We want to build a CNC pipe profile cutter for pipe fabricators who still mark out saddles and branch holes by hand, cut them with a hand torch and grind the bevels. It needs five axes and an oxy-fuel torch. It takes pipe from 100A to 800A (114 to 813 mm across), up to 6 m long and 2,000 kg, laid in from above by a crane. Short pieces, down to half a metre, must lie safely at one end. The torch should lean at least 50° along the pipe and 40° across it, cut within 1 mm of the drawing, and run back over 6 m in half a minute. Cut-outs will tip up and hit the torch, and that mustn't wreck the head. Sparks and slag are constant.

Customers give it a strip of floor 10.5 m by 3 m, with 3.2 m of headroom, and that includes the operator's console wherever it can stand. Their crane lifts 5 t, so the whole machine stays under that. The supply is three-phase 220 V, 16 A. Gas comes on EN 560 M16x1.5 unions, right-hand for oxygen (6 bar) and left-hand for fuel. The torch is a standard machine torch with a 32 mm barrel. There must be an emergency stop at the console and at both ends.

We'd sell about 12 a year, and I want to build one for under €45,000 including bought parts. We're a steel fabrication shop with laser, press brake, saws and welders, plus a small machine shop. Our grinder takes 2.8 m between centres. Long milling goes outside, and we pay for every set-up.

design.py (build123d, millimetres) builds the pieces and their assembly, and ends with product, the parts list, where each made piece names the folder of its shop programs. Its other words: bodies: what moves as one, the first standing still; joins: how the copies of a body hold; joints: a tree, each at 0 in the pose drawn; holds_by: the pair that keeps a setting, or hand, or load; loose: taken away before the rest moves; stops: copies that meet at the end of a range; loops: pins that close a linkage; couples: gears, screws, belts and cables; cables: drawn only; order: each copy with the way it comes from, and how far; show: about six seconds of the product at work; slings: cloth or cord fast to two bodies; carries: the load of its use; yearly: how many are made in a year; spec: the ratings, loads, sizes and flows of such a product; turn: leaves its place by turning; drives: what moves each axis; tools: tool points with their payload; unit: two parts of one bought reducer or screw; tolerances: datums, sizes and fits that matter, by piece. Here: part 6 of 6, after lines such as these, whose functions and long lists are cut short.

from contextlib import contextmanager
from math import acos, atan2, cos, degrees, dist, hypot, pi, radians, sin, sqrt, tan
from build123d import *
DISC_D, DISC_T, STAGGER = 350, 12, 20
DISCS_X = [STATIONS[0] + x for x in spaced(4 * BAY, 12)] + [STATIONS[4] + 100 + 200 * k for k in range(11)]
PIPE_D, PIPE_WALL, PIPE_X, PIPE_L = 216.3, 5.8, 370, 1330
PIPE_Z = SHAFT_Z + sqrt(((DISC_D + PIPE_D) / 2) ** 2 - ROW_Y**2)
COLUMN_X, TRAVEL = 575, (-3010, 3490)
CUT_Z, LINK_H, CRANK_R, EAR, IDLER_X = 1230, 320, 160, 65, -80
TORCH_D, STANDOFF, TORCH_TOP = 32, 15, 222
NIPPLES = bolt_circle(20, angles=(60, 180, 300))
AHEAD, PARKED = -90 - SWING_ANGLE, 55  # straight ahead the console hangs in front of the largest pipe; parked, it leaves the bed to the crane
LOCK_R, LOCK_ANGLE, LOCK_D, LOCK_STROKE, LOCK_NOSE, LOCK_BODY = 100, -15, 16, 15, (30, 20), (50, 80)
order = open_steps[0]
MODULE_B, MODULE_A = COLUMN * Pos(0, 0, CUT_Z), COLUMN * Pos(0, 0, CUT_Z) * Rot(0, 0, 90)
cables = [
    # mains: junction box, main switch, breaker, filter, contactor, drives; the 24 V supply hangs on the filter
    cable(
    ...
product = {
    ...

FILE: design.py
    # Supply rails
    #   220 V three-phase, 16 A: plug, junction box, long chain, main switch, breaker, filter, contactor, five servo drives.
    #   24 V, 10 A: the power supply hangs on the filter, ahead of the contactor, and feeds six fuses (about 7 A in all):
    #   controller and shot bolt 4 A, panel PC 4 A, safety relay and relay board 4 A, the drives' logic 4 A, switches and height sensor 2 A, fan 2 A.
    #   Earth: the mains cable's core to the earth bar; from there to cabinet, door and column. The bed from the junction box, the console through its cable.
    # Consumers
    #   Roller motor: 750 W drive, 15 A peak, 12 mm hybrid cable (4 x 1.5 mm2 and encoder pairs) back through the long chain.
    #   Travel motor: 750 W drive, 12 mm hybrid cable under the cabinet. Lift motor: 750 W drive, 12 mm hybrid cable through the column's port.
    #   Lift brake: relay board, 5 mm lead through the same port. B and A motors: 200 W drives, 5 A peak, 9 mm hybrid cables through the short chain.
    #   B and A brakes: relay board, 4 mm leads to the motor plugs, and a pair in each hybrid cable.
    #   Gas valves: relay board, 10 mm multicore through the short chain, terminal box, 5 mm leads. Tilt home switches, breakaway switches and height sensor: the same multicore.
    #   Travel and lift switches: 4 mm leads to the terminal strip and the controller's inputs. Fan: 4 mm lead from its fuse.
    #   Shot bolt: interface relay, 5 mm lead. Swing switch: 4 mm lead to the controller. Release button and swivel switch: the panel PC's inputs.
    #   Stop stations (7 mm loop through the long chain) and the console's stop button (its own 6 mm lead): two channels into the safety relay.
    #   At once the drives brake; the controller shuts the gases and, at standstill, opens the brakes' relays. After 0.2 s the safety relay opens both torque-off
    #   inputs of every drive, the contactor, whose mirror contact it watches, and the relay board's supply, so that the brakes stay set and the valves shut.
    # Power and signal cables are multicores that carry their own return; ties and clips are left out
    "cables": cables,
    "order": order,
    "show": [
        {"move": {"swing lock": LOCK_STROKE}, "seconds": 0.5},
        {"move": {"console swing": AHEAD, "console swivel": -AHEAD}, "seconds": 2},
        {"move": {"swing lock": 0}, "seconds": 0.5},
        {"move": {"Z lift": PIPE_Z + PIPE_D / 2 + 2 - CUT_Z, "X travel": -120}, "seconds": 1.5},
        {"move": {"R rollers": 55, "pipe.turn": -55 * DISC_D / PIPE_D, "X travel": -40, "B tilt": 35, "A tilt": 20}, "seconds": 1.5},
        {"move": {"R rollers": 110, "pipe.turn": -110 * DISC_D / PIPE_D, "X travel": -120, "B tilt": -35, "A tilt": -30}, "seconds": 1.5},
        {"move": {"Z lift": 200, "X travel": -900, "B tilt": 0, "A tilt": 0}, "seconds": 2.5},
    ],
    "tolerances": {"together": [["Carriage plate", "Column foot"]]},
    "carries": [{"on": [f"Roller disc-{k + 1}" for k in range(2 * len(DISCS_X))], "newtons": 19620}],
    "spec": {
        "grams": 4300000,
        "volts": 220,
        "watts": 4000,
        "flows": [{"of": "oxygen", "bar": 6, "in": list((MODULE_A * Pos(*NIPPLES[0], TORCH_TOP - 3)).position), "out": [COLUMN_X, 0, CUT_Z + STANDOFF + 3], "bore": 1.5}],
    },
}
